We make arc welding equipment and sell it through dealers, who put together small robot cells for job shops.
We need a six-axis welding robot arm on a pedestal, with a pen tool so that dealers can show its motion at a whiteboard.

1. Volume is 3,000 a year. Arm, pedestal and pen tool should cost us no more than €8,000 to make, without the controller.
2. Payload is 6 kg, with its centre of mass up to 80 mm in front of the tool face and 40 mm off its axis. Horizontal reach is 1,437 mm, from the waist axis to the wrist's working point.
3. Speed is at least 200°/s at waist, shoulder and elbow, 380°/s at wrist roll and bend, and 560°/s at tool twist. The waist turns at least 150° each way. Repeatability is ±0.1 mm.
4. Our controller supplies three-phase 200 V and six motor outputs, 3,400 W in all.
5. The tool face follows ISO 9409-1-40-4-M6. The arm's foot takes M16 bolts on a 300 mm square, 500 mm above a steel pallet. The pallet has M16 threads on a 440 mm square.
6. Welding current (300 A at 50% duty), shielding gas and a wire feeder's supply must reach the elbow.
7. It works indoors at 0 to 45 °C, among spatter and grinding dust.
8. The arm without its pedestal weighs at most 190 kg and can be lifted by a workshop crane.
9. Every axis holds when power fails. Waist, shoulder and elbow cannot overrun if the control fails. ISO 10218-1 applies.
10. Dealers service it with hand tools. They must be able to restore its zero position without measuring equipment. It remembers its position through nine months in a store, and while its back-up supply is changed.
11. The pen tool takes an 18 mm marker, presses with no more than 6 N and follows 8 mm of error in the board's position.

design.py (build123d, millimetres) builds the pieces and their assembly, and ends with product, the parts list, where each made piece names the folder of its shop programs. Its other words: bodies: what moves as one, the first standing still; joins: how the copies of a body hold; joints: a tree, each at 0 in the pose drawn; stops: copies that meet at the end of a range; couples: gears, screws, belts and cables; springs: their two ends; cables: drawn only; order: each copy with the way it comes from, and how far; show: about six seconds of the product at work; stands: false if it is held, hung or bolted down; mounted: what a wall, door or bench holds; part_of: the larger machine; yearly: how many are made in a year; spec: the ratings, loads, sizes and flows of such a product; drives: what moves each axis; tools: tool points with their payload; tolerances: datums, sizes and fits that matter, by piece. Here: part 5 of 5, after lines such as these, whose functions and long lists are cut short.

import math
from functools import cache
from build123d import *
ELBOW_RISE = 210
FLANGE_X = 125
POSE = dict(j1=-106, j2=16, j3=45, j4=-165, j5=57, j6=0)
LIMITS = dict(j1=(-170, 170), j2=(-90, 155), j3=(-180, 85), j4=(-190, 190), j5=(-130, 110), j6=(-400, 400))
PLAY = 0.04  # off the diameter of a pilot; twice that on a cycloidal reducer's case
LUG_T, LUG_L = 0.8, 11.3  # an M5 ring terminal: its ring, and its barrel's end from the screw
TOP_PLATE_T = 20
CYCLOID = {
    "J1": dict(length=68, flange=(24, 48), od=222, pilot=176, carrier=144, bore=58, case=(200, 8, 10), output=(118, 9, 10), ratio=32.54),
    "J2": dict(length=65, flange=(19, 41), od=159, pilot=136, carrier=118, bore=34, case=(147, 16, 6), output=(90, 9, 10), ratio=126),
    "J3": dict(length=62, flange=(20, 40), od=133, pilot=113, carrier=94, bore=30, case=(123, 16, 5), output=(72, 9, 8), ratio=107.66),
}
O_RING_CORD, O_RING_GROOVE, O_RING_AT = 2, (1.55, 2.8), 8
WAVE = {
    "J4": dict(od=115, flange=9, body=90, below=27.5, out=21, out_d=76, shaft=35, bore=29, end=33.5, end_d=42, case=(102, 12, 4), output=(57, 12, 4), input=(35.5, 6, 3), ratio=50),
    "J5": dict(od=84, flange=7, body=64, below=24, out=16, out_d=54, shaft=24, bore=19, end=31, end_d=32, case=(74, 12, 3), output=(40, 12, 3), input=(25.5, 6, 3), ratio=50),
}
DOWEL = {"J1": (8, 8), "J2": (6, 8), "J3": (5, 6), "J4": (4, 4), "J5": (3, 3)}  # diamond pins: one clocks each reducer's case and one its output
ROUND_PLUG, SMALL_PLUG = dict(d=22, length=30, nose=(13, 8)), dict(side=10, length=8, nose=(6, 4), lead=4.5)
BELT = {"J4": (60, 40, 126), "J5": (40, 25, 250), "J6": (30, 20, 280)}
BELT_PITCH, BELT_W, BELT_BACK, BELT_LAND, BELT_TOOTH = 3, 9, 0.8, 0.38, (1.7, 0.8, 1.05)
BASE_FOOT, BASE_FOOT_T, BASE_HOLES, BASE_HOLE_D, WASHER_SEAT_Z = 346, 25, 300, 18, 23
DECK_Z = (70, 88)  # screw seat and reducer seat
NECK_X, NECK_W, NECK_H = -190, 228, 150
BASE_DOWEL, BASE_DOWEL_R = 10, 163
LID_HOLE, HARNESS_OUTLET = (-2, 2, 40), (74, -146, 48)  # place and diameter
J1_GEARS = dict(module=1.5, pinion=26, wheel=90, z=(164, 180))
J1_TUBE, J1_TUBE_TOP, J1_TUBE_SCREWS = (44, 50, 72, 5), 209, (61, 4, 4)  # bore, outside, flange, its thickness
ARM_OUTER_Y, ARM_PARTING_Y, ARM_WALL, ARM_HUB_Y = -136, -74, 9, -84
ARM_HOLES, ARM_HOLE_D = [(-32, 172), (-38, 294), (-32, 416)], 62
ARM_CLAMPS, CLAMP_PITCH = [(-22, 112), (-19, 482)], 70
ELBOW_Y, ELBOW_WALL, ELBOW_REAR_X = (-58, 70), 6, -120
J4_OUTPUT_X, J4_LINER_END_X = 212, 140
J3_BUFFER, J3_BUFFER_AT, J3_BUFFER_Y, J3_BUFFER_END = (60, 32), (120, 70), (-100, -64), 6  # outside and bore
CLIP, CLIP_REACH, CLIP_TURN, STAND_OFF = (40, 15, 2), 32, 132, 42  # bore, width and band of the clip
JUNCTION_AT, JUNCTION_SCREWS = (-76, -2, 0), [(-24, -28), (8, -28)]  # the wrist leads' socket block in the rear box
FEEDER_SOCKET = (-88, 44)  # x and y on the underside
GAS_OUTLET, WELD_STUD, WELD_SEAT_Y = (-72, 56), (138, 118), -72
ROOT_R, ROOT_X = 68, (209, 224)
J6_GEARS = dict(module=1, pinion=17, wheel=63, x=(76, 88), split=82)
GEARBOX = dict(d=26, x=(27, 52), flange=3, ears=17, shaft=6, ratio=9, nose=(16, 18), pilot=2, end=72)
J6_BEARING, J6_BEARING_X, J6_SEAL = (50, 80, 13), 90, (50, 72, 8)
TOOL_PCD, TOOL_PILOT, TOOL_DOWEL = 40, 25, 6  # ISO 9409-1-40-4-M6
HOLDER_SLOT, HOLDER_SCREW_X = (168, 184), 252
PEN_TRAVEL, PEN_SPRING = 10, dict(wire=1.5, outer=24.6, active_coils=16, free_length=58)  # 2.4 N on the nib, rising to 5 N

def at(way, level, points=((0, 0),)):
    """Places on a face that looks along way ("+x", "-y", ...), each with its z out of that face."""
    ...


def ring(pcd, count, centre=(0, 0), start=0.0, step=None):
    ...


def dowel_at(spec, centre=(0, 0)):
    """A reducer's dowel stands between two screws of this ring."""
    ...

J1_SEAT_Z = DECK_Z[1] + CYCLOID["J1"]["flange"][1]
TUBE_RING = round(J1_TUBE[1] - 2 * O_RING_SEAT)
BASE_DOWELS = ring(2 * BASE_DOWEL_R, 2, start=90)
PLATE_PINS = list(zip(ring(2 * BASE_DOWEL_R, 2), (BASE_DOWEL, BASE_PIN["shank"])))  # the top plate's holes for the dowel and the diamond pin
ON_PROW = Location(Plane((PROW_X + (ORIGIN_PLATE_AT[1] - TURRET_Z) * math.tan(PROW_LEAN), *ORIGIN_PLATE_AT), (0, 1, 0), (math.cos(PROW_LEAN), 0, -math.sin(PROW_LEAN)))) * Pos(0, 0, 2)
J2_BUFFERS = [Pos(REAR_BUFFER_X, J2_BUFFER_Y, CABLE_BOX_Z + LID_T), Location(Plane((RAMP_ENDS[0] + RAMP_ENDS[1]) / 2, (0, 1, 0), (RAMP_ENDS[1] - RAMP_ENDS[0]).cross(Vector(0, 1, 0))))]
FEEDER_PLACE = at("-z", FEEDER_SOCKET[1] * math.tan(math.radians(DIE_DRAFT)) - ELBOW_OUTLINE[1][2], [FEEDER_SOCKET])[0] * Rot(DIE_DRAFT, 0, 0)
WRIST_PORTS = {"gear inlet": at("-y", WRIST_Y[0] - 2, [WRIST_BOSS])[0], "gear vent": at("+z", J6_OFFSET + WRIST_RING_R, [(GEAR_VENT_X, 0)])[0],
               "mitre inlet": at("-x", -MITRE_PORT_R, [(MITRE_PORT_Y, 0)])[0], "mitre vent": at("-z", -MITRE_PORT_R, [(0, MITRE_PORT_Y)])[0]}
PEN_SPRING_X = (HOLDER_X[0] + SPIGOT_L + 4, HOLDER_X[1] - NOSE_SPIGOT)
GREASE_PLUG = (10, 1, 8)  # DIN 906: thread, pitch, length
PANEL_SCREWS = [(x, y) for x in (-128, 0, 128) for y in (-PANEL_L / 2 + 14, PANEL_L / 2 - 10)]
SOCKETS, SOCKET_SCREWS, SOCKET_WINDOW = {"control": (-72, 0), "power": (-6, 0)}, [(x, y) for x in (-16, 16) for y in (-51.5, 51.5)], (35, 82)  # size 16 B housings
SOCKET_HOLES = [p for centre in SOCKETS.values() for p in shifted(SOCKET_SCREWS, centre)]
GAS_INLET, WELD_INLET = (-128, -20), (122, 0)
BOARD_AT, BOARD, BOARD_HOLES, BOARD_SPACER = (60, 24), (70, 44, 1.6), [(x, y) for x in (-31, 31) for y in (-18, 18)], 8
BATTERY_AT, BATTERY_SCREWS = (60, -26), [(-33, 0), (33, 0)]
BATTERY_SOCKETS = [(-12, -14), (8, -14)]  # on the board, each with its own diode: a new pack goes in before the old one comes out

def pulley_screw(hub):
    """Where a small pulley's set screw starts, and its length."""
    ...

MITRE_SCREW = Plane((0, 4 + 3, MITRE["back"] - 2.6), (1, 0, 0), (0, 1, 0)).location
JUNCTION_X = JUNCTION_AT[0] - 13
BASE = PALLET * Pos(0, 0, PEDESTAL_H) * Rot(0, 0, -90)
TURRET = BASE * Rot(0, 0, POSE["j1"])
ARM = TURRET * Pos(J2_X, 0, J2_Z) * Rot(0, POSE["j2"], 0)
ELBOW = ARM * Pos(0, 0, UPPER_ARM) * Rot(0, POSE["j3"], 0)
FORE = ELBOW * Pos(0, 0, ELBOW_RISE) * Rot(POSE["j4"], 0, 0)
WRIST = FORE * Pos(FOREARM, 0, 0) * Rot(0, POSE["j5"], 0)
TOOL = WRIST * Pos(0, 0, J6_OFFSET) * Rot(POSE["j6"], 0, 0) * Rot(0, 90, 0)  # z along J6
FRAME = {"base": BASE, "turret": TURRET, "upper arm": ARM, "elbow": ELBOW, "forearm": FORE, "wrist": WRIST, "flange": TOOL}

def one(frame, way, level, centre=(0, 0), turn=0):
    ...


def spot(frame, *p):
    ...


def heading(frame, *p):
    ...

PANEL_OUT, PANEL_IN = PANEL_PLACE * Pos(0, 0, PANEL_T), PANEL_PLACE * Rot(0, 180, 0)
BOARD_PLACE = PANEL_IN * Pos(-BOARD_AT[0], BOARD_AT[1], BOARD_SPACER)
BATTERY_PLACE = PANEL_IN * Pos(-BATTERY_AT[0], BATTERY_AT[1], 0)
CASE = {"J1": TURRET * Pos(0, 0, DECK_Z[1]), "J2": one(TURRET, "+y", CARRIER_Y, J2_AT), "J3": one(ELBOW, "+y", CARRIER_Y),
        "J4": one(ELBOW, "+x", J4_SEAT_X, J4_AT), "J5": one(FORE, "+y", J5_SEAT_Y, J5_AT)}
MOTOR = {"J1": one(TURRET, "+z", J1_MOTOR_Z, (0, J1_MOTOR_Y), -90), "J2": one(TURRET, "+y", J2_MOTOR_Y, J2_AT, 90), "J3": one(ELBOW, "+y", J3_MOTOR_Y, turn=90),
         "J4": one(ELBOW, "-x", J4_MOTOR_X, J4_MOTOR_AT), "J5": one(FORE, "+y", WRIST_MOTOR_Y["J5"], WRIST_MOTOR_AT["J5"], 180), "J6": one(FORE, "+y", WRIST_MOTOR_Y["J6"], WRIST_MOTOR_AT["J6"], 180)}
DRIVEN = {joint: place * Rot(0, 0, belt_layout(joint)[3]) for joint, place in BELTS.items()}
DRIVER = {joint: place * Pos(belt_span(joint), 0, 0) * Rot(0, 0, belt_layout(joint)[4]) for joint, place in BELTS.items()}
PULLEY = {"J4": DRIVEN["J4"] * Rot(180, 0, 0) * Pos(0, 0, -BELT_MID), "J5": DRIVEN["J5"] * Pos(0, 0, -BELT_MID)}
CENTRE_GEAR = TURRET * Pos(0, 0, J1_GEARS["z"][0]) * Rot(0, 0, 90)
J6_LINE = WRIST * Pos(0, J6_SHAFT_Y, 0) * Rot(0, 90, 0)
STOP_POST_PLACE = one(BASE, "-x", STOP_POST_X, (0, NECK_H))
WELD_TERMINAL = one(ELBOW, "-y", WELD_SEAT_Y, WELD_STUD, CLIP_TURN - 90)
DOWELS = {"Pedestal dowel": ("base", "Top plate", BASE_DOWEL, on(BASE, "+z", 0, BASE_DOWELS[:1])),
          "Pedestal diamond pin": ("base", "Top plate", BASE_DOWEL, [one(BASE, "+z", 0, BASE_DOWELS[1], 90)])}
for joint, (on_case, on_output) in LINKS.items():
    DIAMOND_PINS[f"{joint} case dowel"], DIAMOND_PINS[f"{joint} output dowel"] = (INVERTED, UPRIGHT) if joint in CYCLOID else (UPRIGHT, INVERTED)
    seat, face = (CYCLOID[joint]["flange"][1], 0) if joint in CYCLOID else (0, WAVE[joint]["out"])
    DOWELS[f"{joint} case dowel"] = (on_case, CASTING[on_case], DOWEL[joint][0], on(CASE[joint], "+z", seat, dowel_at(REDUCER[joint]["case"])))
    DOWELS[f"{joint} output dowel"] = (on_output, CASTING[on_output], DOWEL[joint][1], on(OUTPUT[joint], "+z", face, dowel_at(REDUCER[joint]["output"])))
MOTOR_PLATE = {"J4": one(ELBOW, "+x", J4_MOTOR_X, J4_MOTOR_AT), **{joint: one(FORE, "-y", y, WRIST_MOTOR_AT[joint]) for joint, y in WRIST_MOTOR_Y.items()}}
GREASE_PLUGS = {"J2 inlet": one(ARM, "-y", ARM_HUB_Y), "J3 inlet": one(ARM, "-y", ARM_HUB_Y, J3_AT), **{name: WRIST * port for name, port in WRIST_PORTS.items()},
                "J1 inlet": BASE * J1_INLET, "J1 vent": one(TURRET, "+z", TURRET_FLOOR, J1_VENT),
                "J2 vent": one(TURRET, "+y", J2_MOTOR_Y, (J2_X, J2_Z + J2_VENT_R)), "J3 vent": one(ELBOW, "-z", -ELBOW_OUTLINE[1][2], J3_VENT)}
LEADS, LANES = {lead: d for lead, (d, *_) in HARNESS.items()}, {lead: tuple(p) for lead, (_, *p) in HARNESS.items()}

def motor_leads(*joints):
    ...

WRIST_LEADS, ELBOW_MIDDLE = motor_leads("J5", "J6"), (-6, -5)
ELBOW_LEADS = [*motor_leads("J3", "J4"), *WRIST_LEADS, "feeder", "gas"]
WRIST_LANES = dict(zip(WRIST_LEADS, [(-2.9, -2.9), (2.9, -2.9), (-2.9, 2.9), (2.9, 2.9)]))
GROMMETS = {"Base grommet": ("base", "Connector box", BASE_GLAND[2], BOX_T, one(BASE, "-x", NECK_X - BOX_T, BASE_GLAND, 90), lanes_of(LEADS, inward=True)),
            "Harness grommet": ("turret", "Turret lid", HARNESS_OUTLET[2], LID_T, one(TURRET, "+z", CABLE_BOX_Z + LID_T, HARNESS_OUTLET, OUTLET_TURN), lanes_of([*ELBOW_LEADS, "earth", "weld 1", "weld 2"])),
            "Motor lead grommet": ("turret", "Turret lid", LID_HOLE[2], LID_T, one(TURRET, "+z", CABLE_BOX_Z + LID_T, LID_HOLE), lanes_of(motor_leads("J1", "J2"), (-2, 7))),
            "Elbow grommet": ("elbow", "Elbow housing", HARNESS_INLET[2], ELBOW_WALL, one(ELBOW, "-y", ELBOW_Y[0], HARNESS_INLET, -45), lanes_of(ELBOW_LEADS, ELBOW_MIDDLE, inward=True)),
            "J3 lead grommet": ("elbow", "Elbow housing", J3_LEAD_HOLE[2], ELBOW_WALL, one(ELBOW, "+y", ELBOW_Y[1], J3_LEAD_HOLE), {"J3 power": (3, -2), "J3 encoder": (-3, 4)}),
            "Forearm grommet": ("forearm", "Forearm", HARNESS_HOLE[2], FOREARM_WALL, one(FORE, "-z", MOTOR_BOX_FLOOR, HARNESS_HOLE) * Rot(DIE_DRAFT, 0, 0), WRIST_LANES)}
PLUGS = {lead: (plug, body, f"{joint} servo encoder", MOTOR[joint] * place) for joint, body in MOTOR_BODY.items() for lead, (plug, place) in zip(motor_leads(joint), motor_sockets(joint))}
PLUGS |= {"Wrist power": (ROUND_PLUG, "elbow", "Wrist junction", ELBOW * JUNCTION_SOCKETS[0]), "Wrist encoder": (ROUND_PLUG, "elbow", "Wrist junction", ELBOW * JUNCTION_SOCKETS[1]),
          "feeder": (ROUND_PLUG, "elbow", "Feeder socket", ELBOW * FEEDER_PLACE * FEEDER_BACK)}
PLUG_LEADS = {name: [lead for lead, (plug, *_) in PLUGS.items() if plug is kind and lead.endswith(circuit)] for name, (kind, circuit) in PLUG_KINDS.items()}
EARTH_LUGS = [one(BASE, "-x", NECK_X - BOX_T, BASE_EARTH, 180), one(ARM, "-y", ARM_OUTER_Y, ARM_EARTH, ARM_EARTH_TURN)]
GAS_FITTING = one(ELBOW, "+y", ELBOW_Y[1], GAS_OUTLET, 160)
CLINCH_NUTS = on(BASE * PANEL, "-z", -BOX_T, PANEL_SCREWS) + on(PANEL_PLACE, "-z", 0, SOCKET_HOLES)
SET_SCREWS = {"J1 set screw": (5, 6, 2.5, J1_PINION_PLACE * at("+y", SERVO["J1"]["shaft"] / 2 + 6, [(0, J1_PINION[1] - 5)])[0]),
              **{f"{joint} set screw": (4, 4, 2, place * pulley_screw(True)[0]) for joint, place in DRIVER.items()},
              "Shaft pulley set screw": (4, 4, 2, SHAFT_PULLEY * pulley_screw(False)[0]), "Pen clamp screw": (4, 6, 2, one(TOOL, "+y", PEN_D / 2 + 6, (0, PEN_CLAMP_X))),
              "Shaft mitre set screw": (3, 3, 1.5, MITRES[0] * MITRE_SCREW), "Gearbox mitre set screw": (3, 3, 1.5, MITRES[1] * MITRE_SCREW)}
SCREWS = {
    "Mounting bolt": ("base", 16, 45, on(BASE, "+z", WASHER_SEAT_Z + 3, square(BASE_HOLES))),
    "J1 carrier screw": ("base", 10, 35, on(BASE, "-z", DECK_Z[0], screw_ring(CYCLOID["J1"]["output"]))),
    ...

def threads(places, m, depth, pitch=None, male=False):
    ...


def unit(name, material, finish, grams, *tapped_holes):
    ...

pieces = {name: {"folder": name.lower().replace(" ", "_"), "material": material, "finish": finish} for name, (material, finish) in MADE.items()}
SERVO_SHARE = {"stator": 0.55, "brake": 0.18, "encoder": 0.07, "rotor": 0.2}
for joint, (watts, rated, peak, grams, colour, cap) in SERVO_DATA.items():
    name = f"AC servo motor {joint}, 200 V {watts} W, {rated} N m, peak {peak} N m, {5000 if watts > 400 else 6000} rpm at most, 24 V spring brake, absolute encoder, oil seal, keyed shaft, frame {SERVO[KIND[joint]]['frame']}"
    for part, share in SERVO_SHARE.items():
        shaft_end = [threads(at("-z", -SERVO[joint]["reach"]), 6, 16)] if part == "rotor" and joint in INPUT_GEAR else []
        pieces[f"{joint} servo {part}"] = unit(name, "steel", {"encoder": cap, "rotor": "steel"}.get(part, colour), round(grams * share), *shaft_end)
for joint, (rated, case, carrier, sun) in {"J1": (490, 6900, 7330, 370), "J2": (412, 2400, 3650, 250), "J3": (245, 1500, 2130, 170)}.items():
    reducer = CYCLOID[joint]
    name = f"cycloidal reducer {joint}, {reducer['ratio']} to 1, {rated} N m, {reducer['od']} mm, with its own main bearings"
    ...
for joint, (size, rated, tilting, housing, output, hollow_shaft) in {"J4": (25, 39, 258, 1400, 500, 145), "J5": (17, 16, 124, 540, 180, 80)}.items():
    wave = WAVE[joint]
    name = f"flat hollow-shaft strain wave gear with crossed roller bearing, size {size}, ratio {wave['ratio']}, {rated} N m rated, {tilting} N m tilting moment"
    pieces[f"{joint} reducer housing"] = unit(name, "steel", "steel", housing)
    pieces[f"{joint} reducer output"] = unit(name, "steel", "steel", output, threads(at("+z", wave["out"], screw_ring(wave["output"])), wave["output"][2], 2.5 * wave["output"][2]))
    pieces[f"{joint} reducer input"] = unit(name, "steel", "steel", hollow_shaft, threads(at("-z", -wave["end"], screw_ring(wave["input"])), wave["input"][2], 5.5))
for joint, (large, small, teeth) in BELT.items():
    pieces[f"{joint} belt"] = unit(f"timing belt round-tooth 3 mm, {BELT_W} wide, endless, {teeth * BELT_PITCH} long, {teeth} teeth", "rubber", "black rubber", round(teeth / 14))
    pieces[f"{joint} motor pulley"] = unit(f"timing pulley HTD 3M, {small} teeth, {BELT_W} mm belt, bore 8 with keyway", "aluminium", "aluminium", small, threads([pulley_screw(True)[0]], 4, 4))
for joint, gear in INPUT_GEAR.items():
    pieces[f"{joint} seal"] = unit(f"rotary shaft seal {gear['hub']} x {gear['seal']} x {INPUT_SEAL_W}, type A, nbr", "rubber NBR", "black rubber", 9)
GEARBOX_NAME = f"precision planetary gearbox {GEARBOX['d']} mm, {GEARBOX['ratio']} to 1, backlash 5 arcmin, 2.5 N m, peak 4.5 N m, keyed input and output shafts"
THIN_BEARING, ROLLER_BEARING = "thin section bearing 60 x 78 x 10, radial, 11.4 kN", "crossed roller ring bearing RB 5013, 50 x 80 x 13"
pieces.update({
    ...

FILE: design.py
    "Clinch nut": {"bought": "CLINCH M4"}, "Cable tube O-ring": {"bought": f"ORING {TUBE_RING}x{O_RING_CORD}", "material": "rubber NBR"},
    "Earth lug": unit("crimp ring terminal M5, bare, 1.5-2.5 mm2", "copper, tinned", "tin", 0.8),
    "J6 rear seal": unit("thin rotary shaft seal 35 x 42 x 4, type G, nbr", "rubber NBR", "black rubber", 3),
    "Stop block": unit("stop buffer 36 x 18 x 18, polyurethane on a steel core", "steel", "black rubber", 55),
    "Power socket": unit("heavy-duty panel socket size 16 B, 6 poles 40 A, 36 poles 10 A and earth, 250 V, keyed", "aluminium", "aluminium", 240),
    "Control socket": unit("heavy-duty panel socket size 16 B, 72 poles and earth, 250 V 10 A, gold contacts, keyed", "aluminium", "aluminium", 240),
    "Gas valve": unit("bulkhead ball valve for shielding gas, M12x1, push-in for 6 mm hose, 10 bar", "brass", "brass", 75, threads(at("+z", 0), 12, 14, 1, male=True)),
    "Gas valve nut": unit("panel nut M12x1", "brass", "brass", 5, threads(at("+z", 4), 12, 4, 1)),
    "Welding socket": unit("insulated panel socket for welding cable, 50 to 70 mm2, with a booted twin lug, 350 A, M24x1.5", "brass", "black plastic", 110, threads(at("+z", 0), 24, 16, 1.5, male=True)),
    "Welding socket nut": unit("panel nut M24x1.5", "PA6", "black plastic", 3, threads(at("+z", 4), 24, 4, 1.5)),
    "Board spacer": unit("brass board spacer, 8 long, tapped M3 through", "brass", "brass", 1.4, threads(at("+z", BOARD_SPACER), 3, BOARD_SPACER)),
    "Battery socket": unit("keyed latching board socket for a battery lead, 2 poles", "PA6", "black plastic", 0.4),
    "Encoder battery": unit("lithium thionyl chloride pack 3.6 V 5.2 Ah, not rechargeable, fused, with lead and plug", "ABS", "black plastic", 55, threads(at("-z", 0, BATTERY_SCREWS), 3, 7)),
    "J1 bearing outer ring": unit(THIN_BEARING, "steel", "steel", 60), "J1 bearing inner ring": unit(THIN_BEARING, "steel", "steel", 45),
    "J1 seal": unit("rotary shaft seal 50 x 72 x 8, type A, nbr", "rubber NBR", "black rubber", 22),
    "Eye bolt": unit("eye bolt DIN580 M10, 230 kg, steel C15E, zinc-plated", "forged steel C15E", "zinc steel", 93, threads(at("+z", 0), 10, 17, male=True)),
    "Grease plug": unit("taper screw plug DIN906 M10x1, steel, hexagon socket 5", "steel", "blackened steel", 4, threads(at("+z", 0), GREASE_PLUG[0], GREASE_PLUG[2], GREASE_PLUG[1], male=True)),
    "Gas fitting": unit("bulkhead hose elbow M10x1, push-in for 6 mm hose inside, barb outside, nickel-plated", "brass", "steel", 22, threads(at("+z", 0), 10, 8, 1, male=True)),
    "Welding terminal": unit("insulated terminal stud M8 to M10 with a booted twin lug, 350 A", "PA6-GF30", "black plastic", 45, threads(at("+z", 0), 8, 11, male=True)),
    "J6 shaft pulley": unit(f"timing pulley HTD 3M, {BELT['J6'][0]} teeth, {BELT_W} mm belt, bore 8 with keyway, without hub", "aluminium", "aluminium", 20, threads([pulley_screw(False)[0] * Pos(0, 0, 5)], 4, 9)),
    "Circlip": {**unit("shaft circlip DIN 471 8 x 0.8, groove 7.6 x 0.9", "spring steel", "blackened steel", 0.2), "flexible": True},
    "Shaft bearing outer ring": {"bought": "BEARING 688"}, "Shaft bearing inner ring": {"bought": "BEARING 688"},
    "Mitre gear": unit("mitre gear module 1, 20 teeth, bore 8 with keyway, steel C45, hardened teeth", "steel", "steel", 12, threads([MITRE_SCREW], 3, 3)),
    "J6 gearbox case": unit(GEARBOX_NAME, "steel", "steel", 85), "J6 gearbox input": unit(GEARBOX_NAME, "steel", "steel", 20), "J6 gearbox output": unit(GEARBOX_NAME, "steel", "steel", 19),
    "J6 bearing outer ring": unit(ROLLER_BEARING, "steel", "steel", 157), "J6 bearing inner ring": unit(ROLLER_BEARING, "steel", "steel", 113),
    "J6 seal": unit("rotary shaft seal 50 x 72 x 8, type A, nbr", "rubber NBR", "black rubber", 22),
    "Tool dowel": {"bought": f"ISO2338 {TOOL_DOWEL}x12"},
    "Marker": unit("whiteboard marker, 18 mm barrel", "PP", "#d8d8d4 plastic", 18),
    **{name: {"bought": f"ISO4762 M{m}x{length}", "finish": "blackened steel" if 5 < m < 16 else "zinc steel"} for name, (_, m, length, _) in SCREWS.items()},
    **{name: {"bought": f"ISO4026 M{m}x{length}"} for name, (m, length, *_) in SET_SCREWS.items()},
})


# ================================================================ bodies, joints and drives
def copies(*names):
    """The copies of these pieces: all of a screw's, the first of any other, or the one that is named."""
    count = lambda name: len((SCREWS | DOWELS)[name][3]) if name in SCREWS | DOWELS else 1
    return [name if name.rpartition("-")[2].isdigit() else f"{name}-{k + 1}" for name in names for k in range(count(name))]


def servo(joint, *parts):
    return [f"{joint} servo {part}" for part in parts or ("stator", "brake", "encoder")]


def plugs(*names):
    return [f"Grease plug-{list(GREASE_PLUGS).index(name) + 1}" for name in names]


def each(name, count):
    return [f"{name}-{k + 1}" for k in range(count)]


def plug_of(lead):
    return next(f"{name}-{leads.index(lead) + 1}" for name, leads in PLUG_LEADS.items() if lead in leads)


CARRIED = {
    "base": ["Base"],
    "turret": ["Turret", "Turret lid", "Origin plate", *each("Eye bolt", 2), *each("J2 buffer", 2), *plugs("J1 vent", "J2 vent"),
               "J1 reducer case", "J1 O-ring", "J1 bearing outer ring", "J1 seal", *servo("J1"), *servo("J2"), "J2 reducer case", "J2 O-ring", "J2 seal"],
    "upper arm": ["Upper arm", "J2 reducer carrier", "J3 reducer carrier", "J2 face O-ring", "J3 face O-ring", "Stop block", "J2 screw ring", "J3 screw ring", *plugs("J2 inlet", "J3 inlet"),
                  "Saddle clamp-1", "Saddle clamp-2", "Earth lug-2"],
    "elbow": ["Elbow housing", "J3 reducer case", "J3 O-ring", "J3 seal", *servo("J3"), *servo("J4"), "Rear cover", "Neck cover", "Motor hood", "Barrel cap", "Side plate",
              "Gas fitting", "Welding terminal", "J4 reducer housing", "J4 belt", "J4 motor plate", "J3 buffer", "Clip stand-off", "Harness clip", "Wrist junction", "Feeder socket", *plugs("J3 vent")],
    "forearm": ["Forearm", "Forearm cover", "Plug cover", "J4 screw ring", "J4 reducer output", "J4 liner", "Wrist motor plate-1", "Wrist motor plate-2", *servo("J5"), *servo("J6"), "J5 reducer housing", "J5 belt", "J6 belt"],
    "wrist": ["Wrist body", "Wrist cover", "J5 reducer output", "J5 screw ring", *plugs(*WRIST_PORTS), "Shaft bearing outer ring-1", "J6 gearbox case", "Pinion block",
              *each("Pinion bearing outer ring", 2), "J6 housing", "J6 bearing outer ring", "J6 seal", "J6 rear seal"],
    "flange": ["Tool flange", "J6 gear", "J6 split gear", "J6 bearing inner ring", "Tool dowel", "Tool adapter", "Pen holder", "Pen spring"],
    "pen": ["Pen nose", "Marker", "Pen clamp screw"],
    "J1 centre gear": ["Centre gear", "J1 reducer input", "J1 bearing inner ring"],
    "J1 rotor": ["J1 servo rotor", "J1 pinion", "J1 set screw"],
    "J2 rotor": ["J2 servo rotor", "J2 reducer input"],
    "J3 rotor": ["J3 servo rotor", "J3 reducer input"],
    "J4 input": ["J4 reducer input", "J4 pulley"],
    "J5 input": ["J5 reducer input", "J5 pulley", "Shaft bearing outer ring-2"],
    **{f"{joint} rotor": [f"{joint} servo rotor", f"{joint} motor pulley", f"{joint} set screw"] for joint in BELT},
    "J6 pinion": ["J6 gearbox output", "J6 pinion", *each("Pinion bearing inner ring", 2)],
    "J6 gearbox input": ["J6 gearbox input", "Mitre gear-2", "Gearbox mitre set screw"],
    "J6 shaft": ["J6 shaft", "Mitre gear-1", "Shaft mitre set screw", "Circlip", "Mitre spacer", *each("Shaft key", 2), "Shaft bearing inner ring-1", "Shaft bearing inner ring-2", "J6 shaft pulley", "Shaft pulley set screw"],
}
bodies = {body: copies(*names, *[name for name, (carrier, *_) in (SCREWS | DOWELS | GROMMETS).items() if carrier == body], *[plug_of(lead) for lead, (_, carrier, *_) in PLUGS.items() if carrier == body])
          for body, names in CARRIED.items()}


def hinge(name, carrier, moves, place):
    limits = {"range": [end - POSE[name.lower()] for end in LIMITS[name.lower()]]} if name.lower() in LIMITS else {}
    return {"name": name, "type": "hinge", "on": carrier, "moves": moves, "at": spot(place, 0, 0, 0), "axis": heading(place, 0, 0, 1), **limits}


IDLERS = {"J1 centre gear": ("turret", CENTRE_GEAR), "J1 rotor": ("turret", MOTOR["J1"]), "J2 rotor": ("turret", MOTOR["J2"]), "J3 rotor": ("elbow", MOTOR["J3"]),
          "J4 input": ("elbow", DRIVEN["J4"]), "J4 rotor": ("elbow", DRIVER["J4"]), "J5 input": ("forearm", DRIVEN["J5"]), "J5 rotor": ("forearm", DRIVER["J5"]),
          "J6 pinion": ("wrist", J6_LINE), "J6 gearbox input": ("wrist", J6_LINE), "J6 shaft": ("wrist", DRIVEN["J6"]), "J6 rotor": ("forearm", DRIVER["J6"])}
joints = [hinge("J1", "base", "turret", CASE["J1"]), hinge("J2", "turret", "upper arm", CASE["J2"]), hinge("J3", "upper arm", "elbow", CASE["J3"]),
          hinge("J4", "elbow", "forearm", CASE["J4"]), hinge("J5", "forearm", "wrist", CASE["J5"]), hinge("J6", "wrist", "flange", TOOL * Pos(0, 0, J6_BEARING_X)),
          *[hinge(name, carrier, name, place) for name, (carrier, place) in IDLERS.items()],
          {"name": "pen", "type": "slide", "on": "flange", "moves": "pen", "at": spot(TOOL, 0, 0, HOLDER_SCREW_X), "axis": heading(TOOL, 0, 0, -1), "range": [0, PEN_TRAVEL]}]
stops = [{"joint": "pen", "at": 0, "between": ["Pen nose-1", "Pen stop screw-1"]}, {"joint": "pen", "at": PEN_TRAVEL, "between": ["Pen nose-1", "Pen holder-1"]}]
springs = [{"copy": "Pen spring-1", "from": ["flange", spot(TOOL, 0, 0, PEN_SPRING_X[0])], "to": ["pen", spot(TOOL, 0, 0, PEN_SPRING_X[1])]}]


def couple(follows, drive, between, ratio=None, **words):
    return {"follows": follows, "drive": drive, "between": copies(*between), **({"ratio": ratio} if ratio else {}), **words}


couples = [
    couple("J1 centre gear", "J1", ("J1 reducer input", "J1 reducer carrier"), -CYCLOID["J1"]["ratio"], unit=True),
    couple("J1 rotor", "J1 centre gear", ("J1 pinion", "Centre gear"), -J1_GEARS["wheel"] / J1_GEARS["pinion"]),
    couple("J2 rotor", "J2", ("J2 reducer input", "J2 reducer carrier"), CYCLOID["J2"]["ratio"], unit=True),
    couple("J3 rotor", "J3", ("J3 reducer input", "J3 reducer carrier"), -CYCLOID["J3"]["ratio"], unit=True),
    couple("J4 input", "J4", ("J4 reducer input", "J4 reducer output"), -WAVE["J4"]["ratio"], unit=True),
    couple("J4 rotor", "J4 input", ("J4 motor pulley", "J4 pulley"), belt="J4 belt-1"),
    couple("J5 input", "J5", ("J5 reducer input", "J5 reducer output"), WAVE["J5"]["ratio"], unit=True),
    couple("J5 rotor", "J5 input", ("J5 motor pulley", "J5 pulley"), belt="J5 belt-1"),
    couple("J6 pinion", "J6", ("J6 pinion", "J6 gear"), -J6_GEARS["wheel"] / J6_GEARS["pinion"]),
    couple("J6 gearbox input", "J6 pinion", ("J6 gearbox input", "J6 gearbox output"), GEARBOX["ratio"], unit=True),
    couple("J6 shaft", "J6 gearbox input", ("Mitre gear-1", "Mitre gear-2"), 1),
    # The J6 shaft lies on the J5 axis, so its motor also turns 1.5 degrees for each degree of J5; a couple has one drive only
    couple("J6 rotor", "J6 shaft", ("J6 motor pulley", "J6 shaft pulley"), belt="J6 belt-1"),
]

# At the joint: rated and peak torque (neither over the motor's, less the gearing's losses, nor over the reducer's) and speed
RATING = {"J1": (285, 850, 225), "J2": (412, 1029, 225), "J3": (205, 610, 225), "J4": (25, 75, 425), "J5": (16, 34, 425), "J6": (7, 14, 629)}
drives = [{"joint": joint, "by": copies(*servo(joint, "stator", "rotor")), "rated": rated, "peak": peak, "speed": speed, "brake": True, **({"with": "J5"} if joint == "J6" else {})}
          for joint, (rated, peak, speed) in RATING.items()]

WALLS = [f"Pedestal wall-{k}" for k in (1, 2, 3, 4)]
SHEET_OF_NUT = ["Connector box-1"] * len(PANEL_SCREWS) + ["Connector panel-1"] * len(SOCKET_HOLES)
# Seals, clinch nuts and round dowels are sold oversize for their holes, and are drawn at the hole's size
# The J6 shaft is a push fit (h5) in its two bearings, with retaining compound, and is held along by its circlip and pulley
joins = [*[[wall, other, "weld"] for k, wall in enumerate(WALLS) for other in ("Foot plate-1", "Top plate-1", WALLS[k - 1])],
         *[[end, "Connector box-1", "weld"] for end in each("Box end", 2)],
         *[[*copies(name, wall), "snap"] for name, (_, wall, *_) in GROMMETS.items()], ["J4 liner-1", "Forearm-1", "snap"],
         *[[*copies(plug_of(lead), socket), "snap"] for lead, (_, _, socket, _) in PLUGS.items()],
         *[[dowel, f"{seat}-1", "press"] for name, (_, seat, *_) in DOWELS.items() for dowel in copies(name)],
         *[[bush, "J1 cable tube-1", join] for bush in each("J1 cable bush", 2) for join in ("press", "snap")],
         *[[ring, seat, "press"] for kind, seat in (("outer", "Pinion block-1"), ("inner", "J6 pinion-1")) for ring in each(f"Pinion bearing {kind} ring", 2)],
         ["J1 bearing outer ring-1", "Turret-1", "glue"],  # the standing ring is a sliding fit, with anaerobic retaining compound
         ["J6 pinion-1", "J6 gearbox output-1", "glue"],  # a keyed sliding fit, with retaining compound
         *[[socket, "Battery board-1", "glue"] for socket in each("Battery socket", 2)],  # soldered
         *[[f"Clinch nut-{k + 1}", sheet, "press"] for k, sheet in enumerate(SHEET_OF_NUT)],
         *[[*copies(*pair), "press"] for pair in (
             ("J1 seal", "Turret"), ("J2 seal", "Turret"), ("J3 seal", "Elbow housing"), ("J6 seal", "J6 housing"), ("J1 bearing inner ring", "Centre gear"),
             ("J4 liner", "Forearm"), ("Shaft bearing outer ring-1", "Wrist body"), ("Shaft bearing outer ring-2", "J5 pulley"), ("Shaft bearing inner ring-1", "J6 shaft"),
             ("Shaft bearing inner ring-2", "J6 shaft"), ("J6 rear seal", "Wrist body"), ("Tool dowel", "Tool flange"))]]


# ================================================================ the order of assembly
def put(place, travel, *names, way=1):
    """These pieces come in together along the z of a place."""
    return {"put": [name if name[0] == "@" else copy for name in names for copy in copies(name)], "from": heading(place, 0, 0, way), "travel": travel}


def lead_in(frame, name, *moves):
    """A piece that comes in round a corner: its moves in a link's frame, from its place outward."""
    return {"put": copies(name), "path": [[round(v, 4) for v in (frame * Pos(*move)).position - frame.position] for move in moves]}


def drive_in(*names):
    return [put(SCREWS[name][3][0], SCREWS[name][2] + 2, name) if name in SCREWS else put(SET_SCREWS[name][3], 12, name) for name in names]


def group(name, *steps):
    return {"group": name, "steps": [{"put": copies(*step)} if isinstance(step, list) else step for step in steps]}


def wound(name):
    # An endless belt goes over its pulleys with the motor slid in, which is then pulled back with a spring balance (80 N at J4, 60 N at J5 and J6) and clamped
    return {"put": copies(name), "in_place": "wound"}


def plug_in(*leads):
    return [put(PLUGS[lead][3], PLUGS[lead][0]["nose"][1] + 2, plug_of(lead)) for lead in leads]


def close_ports(*names):
    return [put(GREASE_PLUGS[name], 10, *plugs(name)) for name in names]


def cycloid_steps(joint):
    """A shoulder or elbow drive goes into its casting: seal, reducer, and the motor from behind."""
    return [put(MOTOR[joint], 40, f"{joint} seal"), put(CASE[joint], 50, f"{joint} case dowel", way=-1),
            group(f"{joint} reducer", [f"{joint} reducer {part}" for part in ("case", "carrier", "input")], put(CASE[joint], 40, f"{joint} O-ring")),
            put(CASE[joint], 130, f"@{joint} reducer", way=-1), *drive_in(f"{joint} case screw"),
            put(MOTOR[joint], 120, *servo(joint, *SERVO_SHARE)), *drive_in(f"{joint} motor screw"), put(CASE[joint], 80, f"{joint} gear screw", way=-1), *plug_in(*motor_leads(joint))]


def wave_group(joint, *more):
    return group(f"{joint} reducer", [f"{joint} reducer {part}" for part in ("housing", "output", "input")], put(PULLEY[joint], 20, f"{joint} pulley"), *drive_in(f"{joint} pulley screw"), *more)


def belt_motor_group(joint, plate):
    return group(f"{joint} motor", servo(joint, *SERVO_SHARE), put(MOTOR[joint], 40, plate, way=-1), *drive_in(f"{joint} motor screw"),
                 put(MOTOR[joint], 30, f"{joint} motor pulley", way=-1), *drive_in(f"{joint} set screw"))


def side(frame, way):
    return one(frame, way, 0)


NUTS = each("Clinch nut", len(CLINCH_NUTS))
# The J1 motor's flange, the wrist cover and the J6 housing go on with liquid gasket, and the input gears' screws with thread sealant.
# Each reducer is greased through its inlet with its vent open. The paint is masked under the earth lugs.
order = [
    {"put": ["Foot plate-1"]}, *[put(BASE, 40, wall) for wall in WALLS], put(BASE, 40, "Top plate"), put(BASE, 20, *each("Anchor washer", 4), "Pedestal dowel", "Pedestal diamond pin"), put(BASE, 70, *each("Anchor bolt", 4)),
    group("pedestal foot", ["Base"], put(BASE, 20, "J1 face O-ring", "J1 output dowel"), put(STOP_POST_PLACE, 30, "Stop post"), *drive_in("J1 stop screw"), *close_ports("J1 inlet")),
    group("centre gear", ["Centre gear"], put(BASE, 20, "J1 bearing outer ring", "J1 bearing inner ring")),
    group("J1 reducer", [f"J1 reducer {part}" for part in ("case", "carrier", "input")], put(BASE, 40, "J1 O-ring"), put(BASE, 20, "@centre gear"), *drive_in("Centre gear screw")),
    group("cable tube", ["J1 cable tube"], put(BASE, 140, "Cable tube O-ring"), put(BASE, 26, "J1 cable bush-2", way=-1)),
    group("waist", ["Turret"], put(BASE, 90, "J1 seal", "J1 case dowel", way=-1), put(BASE, 90, "@J1 reducer", way=-1),
          *drive_in("J1 case screw"), put(BASE, 120, "@pedestal foot", way=-1), *drive_in("J1 carrier screw"), put(BASE, 220, "@cable tube", way=-1), *drive_in("Cable tube screw"),
          put(BASE, 26, "J1 cable bush-1")),
    put(BASE, 60, "@waist"), put(BASE, 20, *each("Mounting washer", 4)), *drive_in("Mounting bolt"),
    group("box", ["Connector box"], put(PANEL_IN, 3, *NUTS[:len(PANEL_SCREWS)]), put(side(BASE, "+y"), 10, "Box end-1"), put(side(BASE, "-y"), 10, "Box end-2")),
    put(side(BASE, "-x"), 40, "@box"), *drive_in("Box screw"), put(EARTH_LUGS[0], 10, "Earth lug-1"), *drive_in("Base earth screw"), put(side(BASE, "-x"), 12, "Base grommet"),
    group("battery board", ["Battery board"], put(PANEL_IN, 10, *each("Battery socket", 2))),
    group("panel", ["Connector panel"], put(PANEL_IN, 3, *NUTS[len(PANEL_SCREWS):]), put(PANEL_OUT, 30, "Power socket", "Control socket", "Gas valve", "Welding socket"), *drive_in("Socket screw"),
          put(PANEL_IN, 30, "Gas valve nut", "Welding socket nut", "Encoder battery", *each("Board spacer", 4)), *drive_in("Battery screw", "Spacer screw"),
          put(PANEL_IN, 30, "@battery board"), *drive_in("Board screw")),
    put(PANEL_OUT, 10, "Panel gasket"), put(PANEL_OUT, 180, "@panel"), *drive_in("Panel screw"),
    group("J1 motor", servo("J1", *SERVO_SHARE), put(BASE, 40, "J1 pinion", way=-1), *drive_in("J1 set screw")),
    put(BASE, 200, "@J1 motor"), *drive_in("J1 motor screw"), put(BASE, 30, *each("Eye bolt", 2)), put(BASE, 20, "Turret lid"), *drive_in("Lid screw"),
    put(BASE, 15, "Harness grommet", "Motor lead grommet"), *plug_in(*motor_leads("J1")), *[put(TURRET * place, 20, name) for place, name in zip(J2_BUFFERS, each("J2 buffer", 2))],
    put(TURRET * ON_PROW, 10, "Origin plate"), *drive_in("Origin plate screw"),
    *cycloid_steps("J2"), *close_ports("J1 vent", "J2 vent"),
    group("upper arm", ["Upper arm"], put(side(ARM, "+y"), 20, "Stop block", "J2 face O-ring", "J3 face O-ring", "J2 output dowel", "J3 output dowel"), *drive_in("J2 stop screw")),
    put(side(ARM, "-y"), 40, "@upper arm"), put(side(ARM, "-y"), 60, "J2 screw ring"), *drive_in("J2 carrier screw"),
    wave_group("J4"), belt_motor_group("J4", "J4 motor plate"),
    group("elbow", ["Elbow housing"], *cycloid_steps("J3"), put(CASE["J4"], 30, "J4 case dowel"), put(CASE["J4"], 90, "@J4 reducer"), *drive_in("J4 case screw"),
          put(CASE["J4"], 140, "@J4 motor"), wound("J4 belt"), *drive_in("J4 plate screw"),
          *[lead_in(ELBOW, plug_of(lead), (0, 14, 0), (8, 0, 15), (0, 50, 0)) for lead in motor_leads("J4")], put(side(ELBOW, "+y"), 20, "Gas fitting", "J3 lead grommet"),
          put(side(ELBOW, "-y"), 40, "Welding terminal", "Elbow grommet", "J3 buffer"), put(side(ELBOW, "-y"), 25, "Clip stand-off"), *close_ports("J3 vent"),
          put(ELBOW * FEEDER_PLACE, 15, "Feeder socket"), put(side(ELBOW, "-x"), 60, "Wrist junction"), *drive_in("Junction screw"), *plug_in("Wrist power", "Wrist encoder", "feeder")),
    put(side(ARM, "+y"), 90, "@elbow"), put(side(ARM, "-y"), 60, "J3 screw ring"), *drive_in("J3 carrier screw"),
    put(side(ARM, "-y"), 60, *plugs("J2 inlet", "J3 inlet"), *each("Saddle clamp", 2), "Earth lug-2", "Harness clip"), *drive_in("Clamp screw", "Arm earth screw", "Clip screw"),
    group("forearm", ["Forearm"], put(CASE["J4"], 10, "J4 output dowel", way=-1), put(CASE["J5"], 10, "J5 case dowel")),
    put(CASE["J4"], 20, "@forearm"), put(CASE["J4"], 20, "J4 screw ring"), *drive_in("J4 output screw"), put(CASE["J4"], 110, "J4 liner"), put(side(FORE, "-z"), 12, "Forearm grommet"),
    wave_group("J5"), put(CASE["J5"], 60, "@J5 reducer"), *drive_in("J5 case screw"),
    group("pinion shaft", ["J6 pinion"], put(J6_LINE, 20, "Pinion bearing outer ring-2", "Pinion bearing inner ring-2", way=-1)),
    # The ram bears on the pinion and on its bearing's outer ring, and the anvil on the block and on the rear bearing's inner ring
    group("pinion", ["Pinion block"], put(J6_LINE, 10, "Pinion bearing outer ring-1", "Pinion bearing inner ring-1", way=-1), put(J6_LINE, 20, "@pinion shaft")),
    group("gearbox", [f"J6 gearbox {part}" for part in ("case", "input", "output")], put(J6_LINE, 20, "@pinion")),
    group("flange", ["Tool flange"], put(TOOL, 20, "J6 bearing outer ring", "J6 bearing inner ring", way=-1), put(TOOL, 20, "J6 gear", way=-1), put(TOOL, 20, "J6 split gear", way=-1),
          *drive_in("J6 gear screw"), put(TOOL, 20, "Tool dowel")),
    group("J6 housing", ["J6 housing"], put(TOOL, 30, "J6 seal", way=-1)),
    group("wrist", ["Wrist body"], put(CASE["J5"], 20, "J5 output dowel", way=-1)),
    put(CASE["J5"], 30, "@wrist"), put(CASE["J5"], 40, "J5 screw ring"), *drive_in("J5 output screw"), put(CASE["J5"], 40, "Shaft bearing outer ring-1", "Shaft bearing inner ring-1"),
    put(TOOL, 90, "@gearbox"), *drive_in("Gearbox screw"), lead_in(WRIST, "Mitre gear-2", (-10, 0, 0), (0, 45, 0)), *drive_in("Gearbox mitre set screw"),
    group("J6 shaft", ["J6 shaft"], put(side(WRIST, "+y"), 40, "Circlip"), put(side(WRIST, "+y"), 30, "Mitre spacer"), put(side(WRIST, "+x"), 5, "Shaft key-1"),
          put(side(WRIST, "+y"), 30, "Mitre gear-1"), *drive_in("Shaft mitre set screw")),
    put(CASE["J5"], 120, "@J6 shaft"), put(CASE["J5"], 30, "Shaft bearing outer ring-2", "Shaft bearing inner ring-2", way=-1), put(side(WRIST, "+x"), 5, "Shaft key-2"),
    put(CASE["J5"], 20, "J6 shaft pulley", way=-1), *drive_in("Shaft pulley set screw"),
    put(TOOL, 30, "J6 rear seal"), put(TOOL, 40, "@flange"), put(TOOL, 40, "@J6 housing"), *drive_in("J6 housing screw"), put(CASE["J5"], 10, "Wrist cover"), *drive_in("Wrist cover screw"), *close_ports(*WRIST_PORTS),
    *[step for k, joint in enumerate(("J5", "J6")) for step in (belt_motor_group(joint, f"Wrist motor plate-{k + 1}"), put(MOTOR_PLATE[joint], 140, f"@{joint} motor"), wound(f"{joint} belt"), *drive_in(f"{joint} plate screw"))],
    *plug_in(*WRIST_LEADS), put(side(FORE, "+y"), 10, "Plug cover"), *drive_in("Plug cover screw"),
    put(side(FORE, "-y"), 40, "Forearm cover"), *drive_in("Forearm cover screw"), put(side(ELBOW, "+x"), 20, "Motor hood"), *drive_in("Hood screw"),
    put(side(ELBOW, "-x"), 20, "Rear cover", "Barrel cap"), *drive_in("Rear cover screw", "Barrel cap screw"),
    put(side(ELBOW, "+y"), 20, "Neck cover", "Side plate"), *drive_in("Neck cover screw", "Side plate screw"),
    put(TOOL, 20, "Tool adapter"), *drive_in("Adapter screw"), put(TOOL, 60, "Pen holder"), *drive_in("Holder screw"),
    put(TOOL, 90, "Pen spring"), put(TOOL, 70, "Pen nose"), *drive_in("Pen stop screw"), put(TOOL, 100, "Marker"), *drive_in("Pen clamp screw"),
]


# ================================================================ cables
# Rails, all from the controller's cabinet through the two sockets in the base:
#   motors    three phases and earth for each servo, 200 V, from its own stage; rated / peak 6 / 18 A (J1), 8 / 24 A (J2), 4.4 / 13 A (J3), 1.4 / 4 A (J4), 1 / 3 A (J5, J6).
#             Power socket: J1 and J2 on its 40 A poles, J3 on two 10 A poles a phase. "power" leads: 4 x 1.5 mm2 (J1, J2), 4 x 1 (J3), 4 x 0.3 (J4 to J6), and the brake's pair.
#             Each stage limits its own current, behind the cabinet's breaker
#   earth     2.5 mm2 from the power socket's earth contact to a screw of its own on the base and on the upper arm; turret, elbow and forearm through their motors' frames
#   brakes    24 V, 0.8 A (J1 to J3) and 0.3 A (J4 to J6), from the brake relays; a pair in each "power" cable; without current they hold
#   encoders  5 V, 0.1 A each, and a data pair to each stage; control socket, "encoder" cable
#   back-up   3.6 V, 0.6 mA, from the encoder battery through its socket's own diode on the battery board to the control socket, and on in each "encoder" cable
#   welding   2 x 35 mm2, derated for the closed bundle at 40 C: 250 A without a break, 350 A at 50 %; welding socket to the terminal on the elbow. Shielding gas: valve to the fitting on the elbow
#   feeder    42 V, 5 A, for a wire feeder's motor, with its encoder, gas solenoid, arc voltage sense and the torch's collision switch; control socket to the socket under the elbow.
#             These three end where a wire feeder is joined, whose torch cable runs outside the forearm; with the pen tool they are dead, and the valve is shut
# The harness is made and tested with its plugs on. It is drawn in from the base, plug by plug, and the split grommets are closed round it. They, the saddle clamps and the clip take
# its pull and twist. It lies untwisted with each axis at zero; J1 twists 0.6 m of it (0.45 m of its own and J2's leads), and J4 the 0.55 m of the wrist leads from their junction block.
# The leads are torsion-rated. They lie loose in greased sleeves where they twist, in a spatter sleeve outside, and in a foam wrap under clamps and clip; sleeves and wraps are left out
# The stop buttons are on the cabinet and the pendant; their two channels drop the stages' contactors and the brake relays.
X, Y, Z, DOWN = (1, 0, 0), (0, 1, 0), (0, 0, 1), (0, 0, -1)
OUTLET = Vector(*HARNESS_OUTLET[:2])
RUN, ACROSS = OUTLET.normalized(), Vector(-OUTLET.Y, OUTLET.X).normalized()
CLAMP_Y = ARM_OUTER_Y - 9.5
CLIP_AT = ring(2 * CLIP_REACH, 1, J3_BUFFER_AT, CLIP_TURN)[0]
CLIP_WAY = Vector(X).rotate(Axis.Y, 90 - CLIP_TURN)
CLIP_MIDDLE = Vector(CLIP_AT[0], J3_BUFFER_Y[0] - STAND_OFF - CLIP[2] - CLIP[0] / 2, CLIP_AT[1])
# Each way point: body, place, heading, and the direction in which the lanes lie side by side. Half way through J1 and J4 the lanes have half of the joint's twist
TRUNK = [("base", (-47, 0, 23), X, DOWN), ("base", (0, 0, DECK_Z[0]), Z, X), ("turret", (0, 0, 136), Z, Vector(X).rotate(Axis.Z, -POSE["j1"] / 2))]
TUBE_MOUTH = [("turret", (0, 0, J1_TUBE_TOP - 4), Z, X)]
UNDER_LID = [("turret", RUN * 47 + (0, 0, 252), RUN, ACROSS), ("turret", OUTLET / 2 + (0, 0, 238), RUN - (0, 0, 0.8), ACROSS), ("turret", OUTLET - RUN * 47 + (0, 0, 223), RUN, ACROSS)]
SLANT = (1, 0, -1)
# The two loops hang free between their holds, with slack for the whole range of J2 and J3
# The shoulder loop is held by the harness grommet and the lower saddle clamp only, and bows out past the J2 hub, close to its axis
SHOULDER_LOOP = [("turret", (95, -175, 335), (0.8, -1.5, 1), X), ("upper arm", (-18, -237, -18), (0.1, 0, 1), X),
                 ("upper arm", (-20, -192, 45), (-0.3, 2.5, 1), X), ("upper arm", (ARM_CLAMPS[0][0] - 1, CLAMP_Y, ARM_CLAMPS[0][1]), Z, X)]
IN_ARM = [("upper arm", (-31, -131, 191), (-0.1, 0.6, 0.8), X), ("upper arm", (ARM_HOLES[1][0], -100, ARM_HOLES[1][1]), Z, X), ("upper arm", (-30, -131, 403), (0.1, -0.6, 0.8), X)]

ELBOW_LOOP = [("upper arm", (ARM_CLAMPS[1][0] - 1, CLAMP_Y, ARM_CLAMPS[1][1]), Z, X), ("upper arm", (-50, -176, 557), (-0.2, -1.1, 1), X),
              ("elbow", (8, -222, 42), (1, 0.55, 0.9), SLANT), ("elbow", CLIP_MIDDLE, CLIP_WAY, X)]
OVER_MOTOR = [("elbow", (116, -4, 152), (-0.5, 0.82, -0.28), SLANT)]
DOWN_NECK = [("elbow", (72, 49, 133), (-0.72, 0, -0.69), SLANT), ("elbow", (28, 48, 89), (-0.72, -0.05, -0.69), SLANT), ("elbow", (-30, 39, 62), (-1, -0.1, 0), DOWN)]
NECK_LANES = {**{lead: (3, b) for lead, b in zip(WRIST_LEADS, (13, 2, 7.5, -3.5))}, "feeder": (-2.2, -9.5), "gas": (4.6, -10)}
BACK_LANES = {lead: (3.5, b) for lead, b in zip(WRIST_LEADS, (13, 2, 7.5, -3.5))}
THROUGH_J4 = [("elbow", (J4_LINER_END_X - 4, 0, ELBOW_RISE), X, Z), ("forearm", (184, 0, 0), X, Vector(Z).rotate(Axis.X, -POSE["j4"] / 2)), ("forearm", (ROOT_X[1] + 4, 0, 0), X, Z)]
TO_MOTOR = {"J1 power": [("turret", (-3, -23, 339), Z, X)], "J2 power": [("turret", (40, 62, 336), (0.5, 0.85, 0.15), Z), ("turret", (72, 166, 348), (0.1, 1, 0), Z)],
            "J2 encoder": [("turret", (50, 48, 322), (0.7, 0.65, 0.25), Z), ("turret", (120, 130, 348), (0.45, 0.9, 0), Z)]}
DOWN_TO_J3 = [("elbow", (96, 40, 108), (-0.15, 0.1, -1), X), ("elbow", (84, 26, 44), (-0.15, 0, -1), X)]
OUT_TO_J3 = {"J3 power": [("elbow", (84, 122, -16), (-0.1, 0.65, -0.75), X)], "J3 encoder": []}
TO_J4 = [("elbow", (102, 35, 122), (-0.2, 0.1, -1), X)]


def lane(route, a=0.0, b=0.0):
    out = []
    for body, p, way, across in route:
        way = Vector(way).normalized()
        across = (Vector(across) - way * way.dot(Vector(across))).normalized()
        out.append([body, spot(FRAME[body], *(Vector(p) + across * a + way.cross(across) * b)), heading(FRAME[body], *way)])
    return out


def backward(route):
    return [(body, p, -Vector(way), -Vector(across)) for body, p, way, across in route[::-1]]


def end(body, place, p, way):
    return [[body, spot(place, *p), heading(place, *way)]]


def through(name, lead, inward=False):
    body, _, _, wall, place, leads = GROMMETS[name]
    way = -1 if inward else 1
    return [point for z in (-wall, 0)[::way] for point in end(body, place, (*leads[lead], z), (0, 0, way))]


def into_plug(lead, beside=0):
    plug, body, _, place = PLUGS[lead]
    return end(body, place, (0, beside, plug["length"]), DOWN) if plug is ROUND_PLUG else end(body, place, (plug["side"] / 2, 0, plug["lead"]), (-1, 0, 0))


def from_base(lead):
    """From the back of its socket, and as far as it stays with the harness."""
    a, b = LANES[lead]
    if lead == "gas":
        way = end("base", PANEL_OUT, (*GAS_INLET, -22), DOWN) + end("base", BASE, (NECK_X - 48, 62, 52), (0.25, -0.95, 0))
    elif lead.startswith("weld"):
        way = end("base", PANEL_OUT, (WELD_INLET[0], WELD_INLET[1] + math.copysign(6.5, -b), -26), DOWN) + end("base", BASE, (NECK_X - 54 - b / 2, b / 2 - 60, 64 - 1.6 * a + b / 3), (0.05, 0.97, -0.22))
    else:
        x, y = SOCKETS["control" if lead == "feeder" or lead.endswith("encoder") else "power"]
        way = end("base", PANEL_OUT, (x - 0.8 * b, y - 1.5 * a, -16), DOWN)
    way += through("Base grommet", lead, inward=True) + lane(TRUNK + TUBE_MOUTH, a, b)
    if lead in TO_MOTOR or lead == "J1 encoder":
        return way + through("Motor lead grommet", lead)
    way += lane(UNDER_LID, a, b) + through("Harness grommet", lead) + lane(SHOULDER_LOOP, a, b)
    if lead in ELBOW_LEADS:
        inside = (a - ELBOW_MIDDLE[0], b - ELBOW_MIDDLE[1])
        return way + lane(IN_ARM, *inside) + lane(ELBOW_LOOP, a, b) + through("Elbow grommet", lead, inward=True) + lane(OVER_MOTOR, *inside)
    return way if lead == "earth" else way + lane(ELBOW_LOOP, a, b)


def cable(lead, way, finish="black rubber"):
    return {"d": LEADS[lead], "finish": finish, "through": way}


def wrist_lead(lead):
    """From the junction block, back up the neck and through J4 to its motor."""
    (a, b), (x, y) = BACK_LANES[lead], WRIST_LANES[lead]
    way = end("elbow", ELBOW, (JUNCTION_X + x, JUNCTION_AT[1] + 24 + y, JUNCTION_AT[2]), Z) + end("elbow", ELBOW, (JUNCTION_X + x, JUNCTION_AT[1] + 24 + y, JUNCTION_AT[2] + 34), Z)
    way += lane(backward(DOWN_NECK), a, b) + lane([("elbow", (105, 24, 168), (0.3, -0.6, 0.72), (-1, 0, 0))], -x, y) + lane(THROUGH_J4, -x, y)
    return cable(lead, way + through("Forearm grommet", lead, inward=True) + into_plug(lead))


BOARD_PLUGS = {"battery": BATTERY_SOCKETS[0], "encoders": (22, 0)}
cables = [
    *[cable(lead, from_base(lead) + lane(TO_MOTOR.get(lead, [])) + into_plug(lead)) for lead in motor_leads("J1", "J2")],
    *[cable(lead, from_base(lead) + lane(DOWN_TO_J3, a) + through("J3 lead grommet", lead) + lane(OUT_TO_J3[lead]) + into_plug(lead)) for lead, a in zip(motor_leads("J3"), (3, -4))],
    *[cable(lead, from_base(lead) + lane(TO_J4, a) + into_plug(lead)) for lead, a in zip(motor_leads("J4"), (3, -3))],
    *[cable(lead, from_base(lead) + lane(DOWN_NECK, *NECK_LANES[lead]) + into_plug("Wrist" + lead[2:], 3 if "6" in lead else -3)) for lead in WRIST_LEADS],
    *map(wrist_lead, WRIST_LEADS),
    cable("feeder", from_base("feeder") + lane(DOWN_NECK, *NECK_LANES["feeder"]) + end("elbow", ELBOW, (FEEDER_SOCKET[0] - 2, FEEDER_SOCKET[1], 24), DOWN) + into_plug("feeder")),
    cable("gas", from_base("gas") + lane(DOWN_NECK[:2], *NECK_LANES["gas"]) + end("elbow", ELBOW, (GAS_OUTLET[0] + 26, 38, GAS_OUTLET[1] + 1), (-1, 0, 0)) + end("elbow", ELBOW, (GAS_OUTLET[0], ELBOW_Y[1] - 8, GAS_OUTLET[1]), Y)),
    *[cable(lead, from_base(lead) + end("elbow", WELD_TERMINAL, (x, 0, 30), DOWN)) for lead, x in (("weld 1", -6.5), ("weld 2", 6.5))],
    cable("earth", end("base", PANEL_OUT, (SOCKETS["power"][0] - 8, 35, -16), DOWN) + end("base", EARTH_LUGS[0], (LUG_L, 0, 2), (-1, 0, 0)), "green rubber"),
    cable("earth", from_base("earth") + end("upper arm", EARTH_LUGS[1], (LUG_L, 0, 2), (-1, 0, 0)), "green rubber"),
    {"d": 3, "finish": "red rubber", "through": end("base", BATTERY_PLACE, (BOARD_PLUGS["battery"][0], 5, 18), Z) + end("base", BOARD_PLACE, (BOARD_PLUGS["battery"][0], -30, 26), Y)
     + end("base", BOARD_PLACE, (*BOARD_PLUGS["battery"], BOARD[2] + 6), DOWN)},
    {"d": 3, "finish": "red rubber", "through": end("base", BOARD_PLACE, (*BOARD_PLUGS["encoders"], BOARD[2] + 6), Z) + end("base", PANEL_IN, (20, 36, 42), X)
     + end("base", PANEL_IN, (-SOCKETS["control"][0], 34, 14), DOWN)},
]


def held(zone, level, *holes):
    """Round features whose axes are held within a zone of this diameter, each as (x, y, d)."""
    return [{"at": [round(x, 3) + 0.0, round(y, 3) + 0.0, level], "d": d, "position": zone} for x, y, d in holes]


# Pilots and pin holes: those of the castings are bored and reamed in one clamping, those of the top plate through the bushes of a jig
J1_CASE_PIN, J1_OUTPUT_PIN = (dowel_at(CYCLOID["J1"][part])[0] for part in ("case", "output"))
tolerances = {
    "Top plate": {"features": held(0.1, TOP_PLATE_T / 2, *[(*p, d) for p, d in PLATE_PINS])},
    "Base": {"features": held(0.05, 5, *[(*p, BASE_DOWEL + PLAY / 2) for p in BASE_DOWELS])
             + held(0.04, DECK_Z[1] + 2, (0, 0, CYCLOID["J1"]["carrier"])) + held(0.04, DECK_Z[1] - 5, (*J1_OUTPUT_PIN, DOWEL["J1"][1]))},
    "Turret": {"features": held(0.05, J1_SEAT_Z + 5, (0, 0, CYCLOID["J1"]["pilot"]), (*J1_CASE_PIN, DOWEL["J1"][0]))},
}

product = {
    "name": "Six-axis arc welding arm on a pedestal",
    "yearly": 3000,
    "pieces": pieces,
    "bodies": bodies,
    "joins": joins,
    "joints": joints,
    "stops": stops,
    "springs": springs,
    "couples": couples,
    "drives": drives,
    "tools": [{"on": "Tool flange-1", "at": spot(TOOL, 0, 0, FLANGE_X), "payload_kg": 6}],
    "cables": cables,
    "order": order,
    "tolerances": tolerances,
    "stands": False,
    "part_of": "robot cell on a steel pallet",
    "mounted": ["Foot plate-1", *each("Anchor bolt", 4)],
    "show": [{"move": dict(zip(RATING, angles)), "seconds": seconds} for angles, seconds in (
        ((-9.8, -9.7, -1.2, -11, -11.6, 0), 0.6), ((-9.7, 6.9, 2.8, -11.9, 8.9, 0), 0.6), ((7.3, 10.3, -2.5, 6.9, 8.3, 0), 0.6), ((10.5, 2.5, 9.4, 9.6, 12.6, 0), 0.3),
        ((55, -25, -30, 195, -100, 360), 1.8), ((2.1, -9.9, 12.2, 2.1, 2.5, 0), 1.8), ((0, 0, 0, 0, 0, 0), 0.3))],
    "spec": {"grams": 251000, "volts": 200, "watts": 3400, "mates": [["Tool flange-1", f"PCD {TOOL_PCD}"], ["Base-1", f"holes {BASE_HOLES}"]],
             "flows": [{"of": "argon", "bar": 3, "in": spot(PANEL_OUT, *GAS_INLET, 45), "out": spot(GAS_FITTING, 35, 0, 12), "bore": 4}]},
}
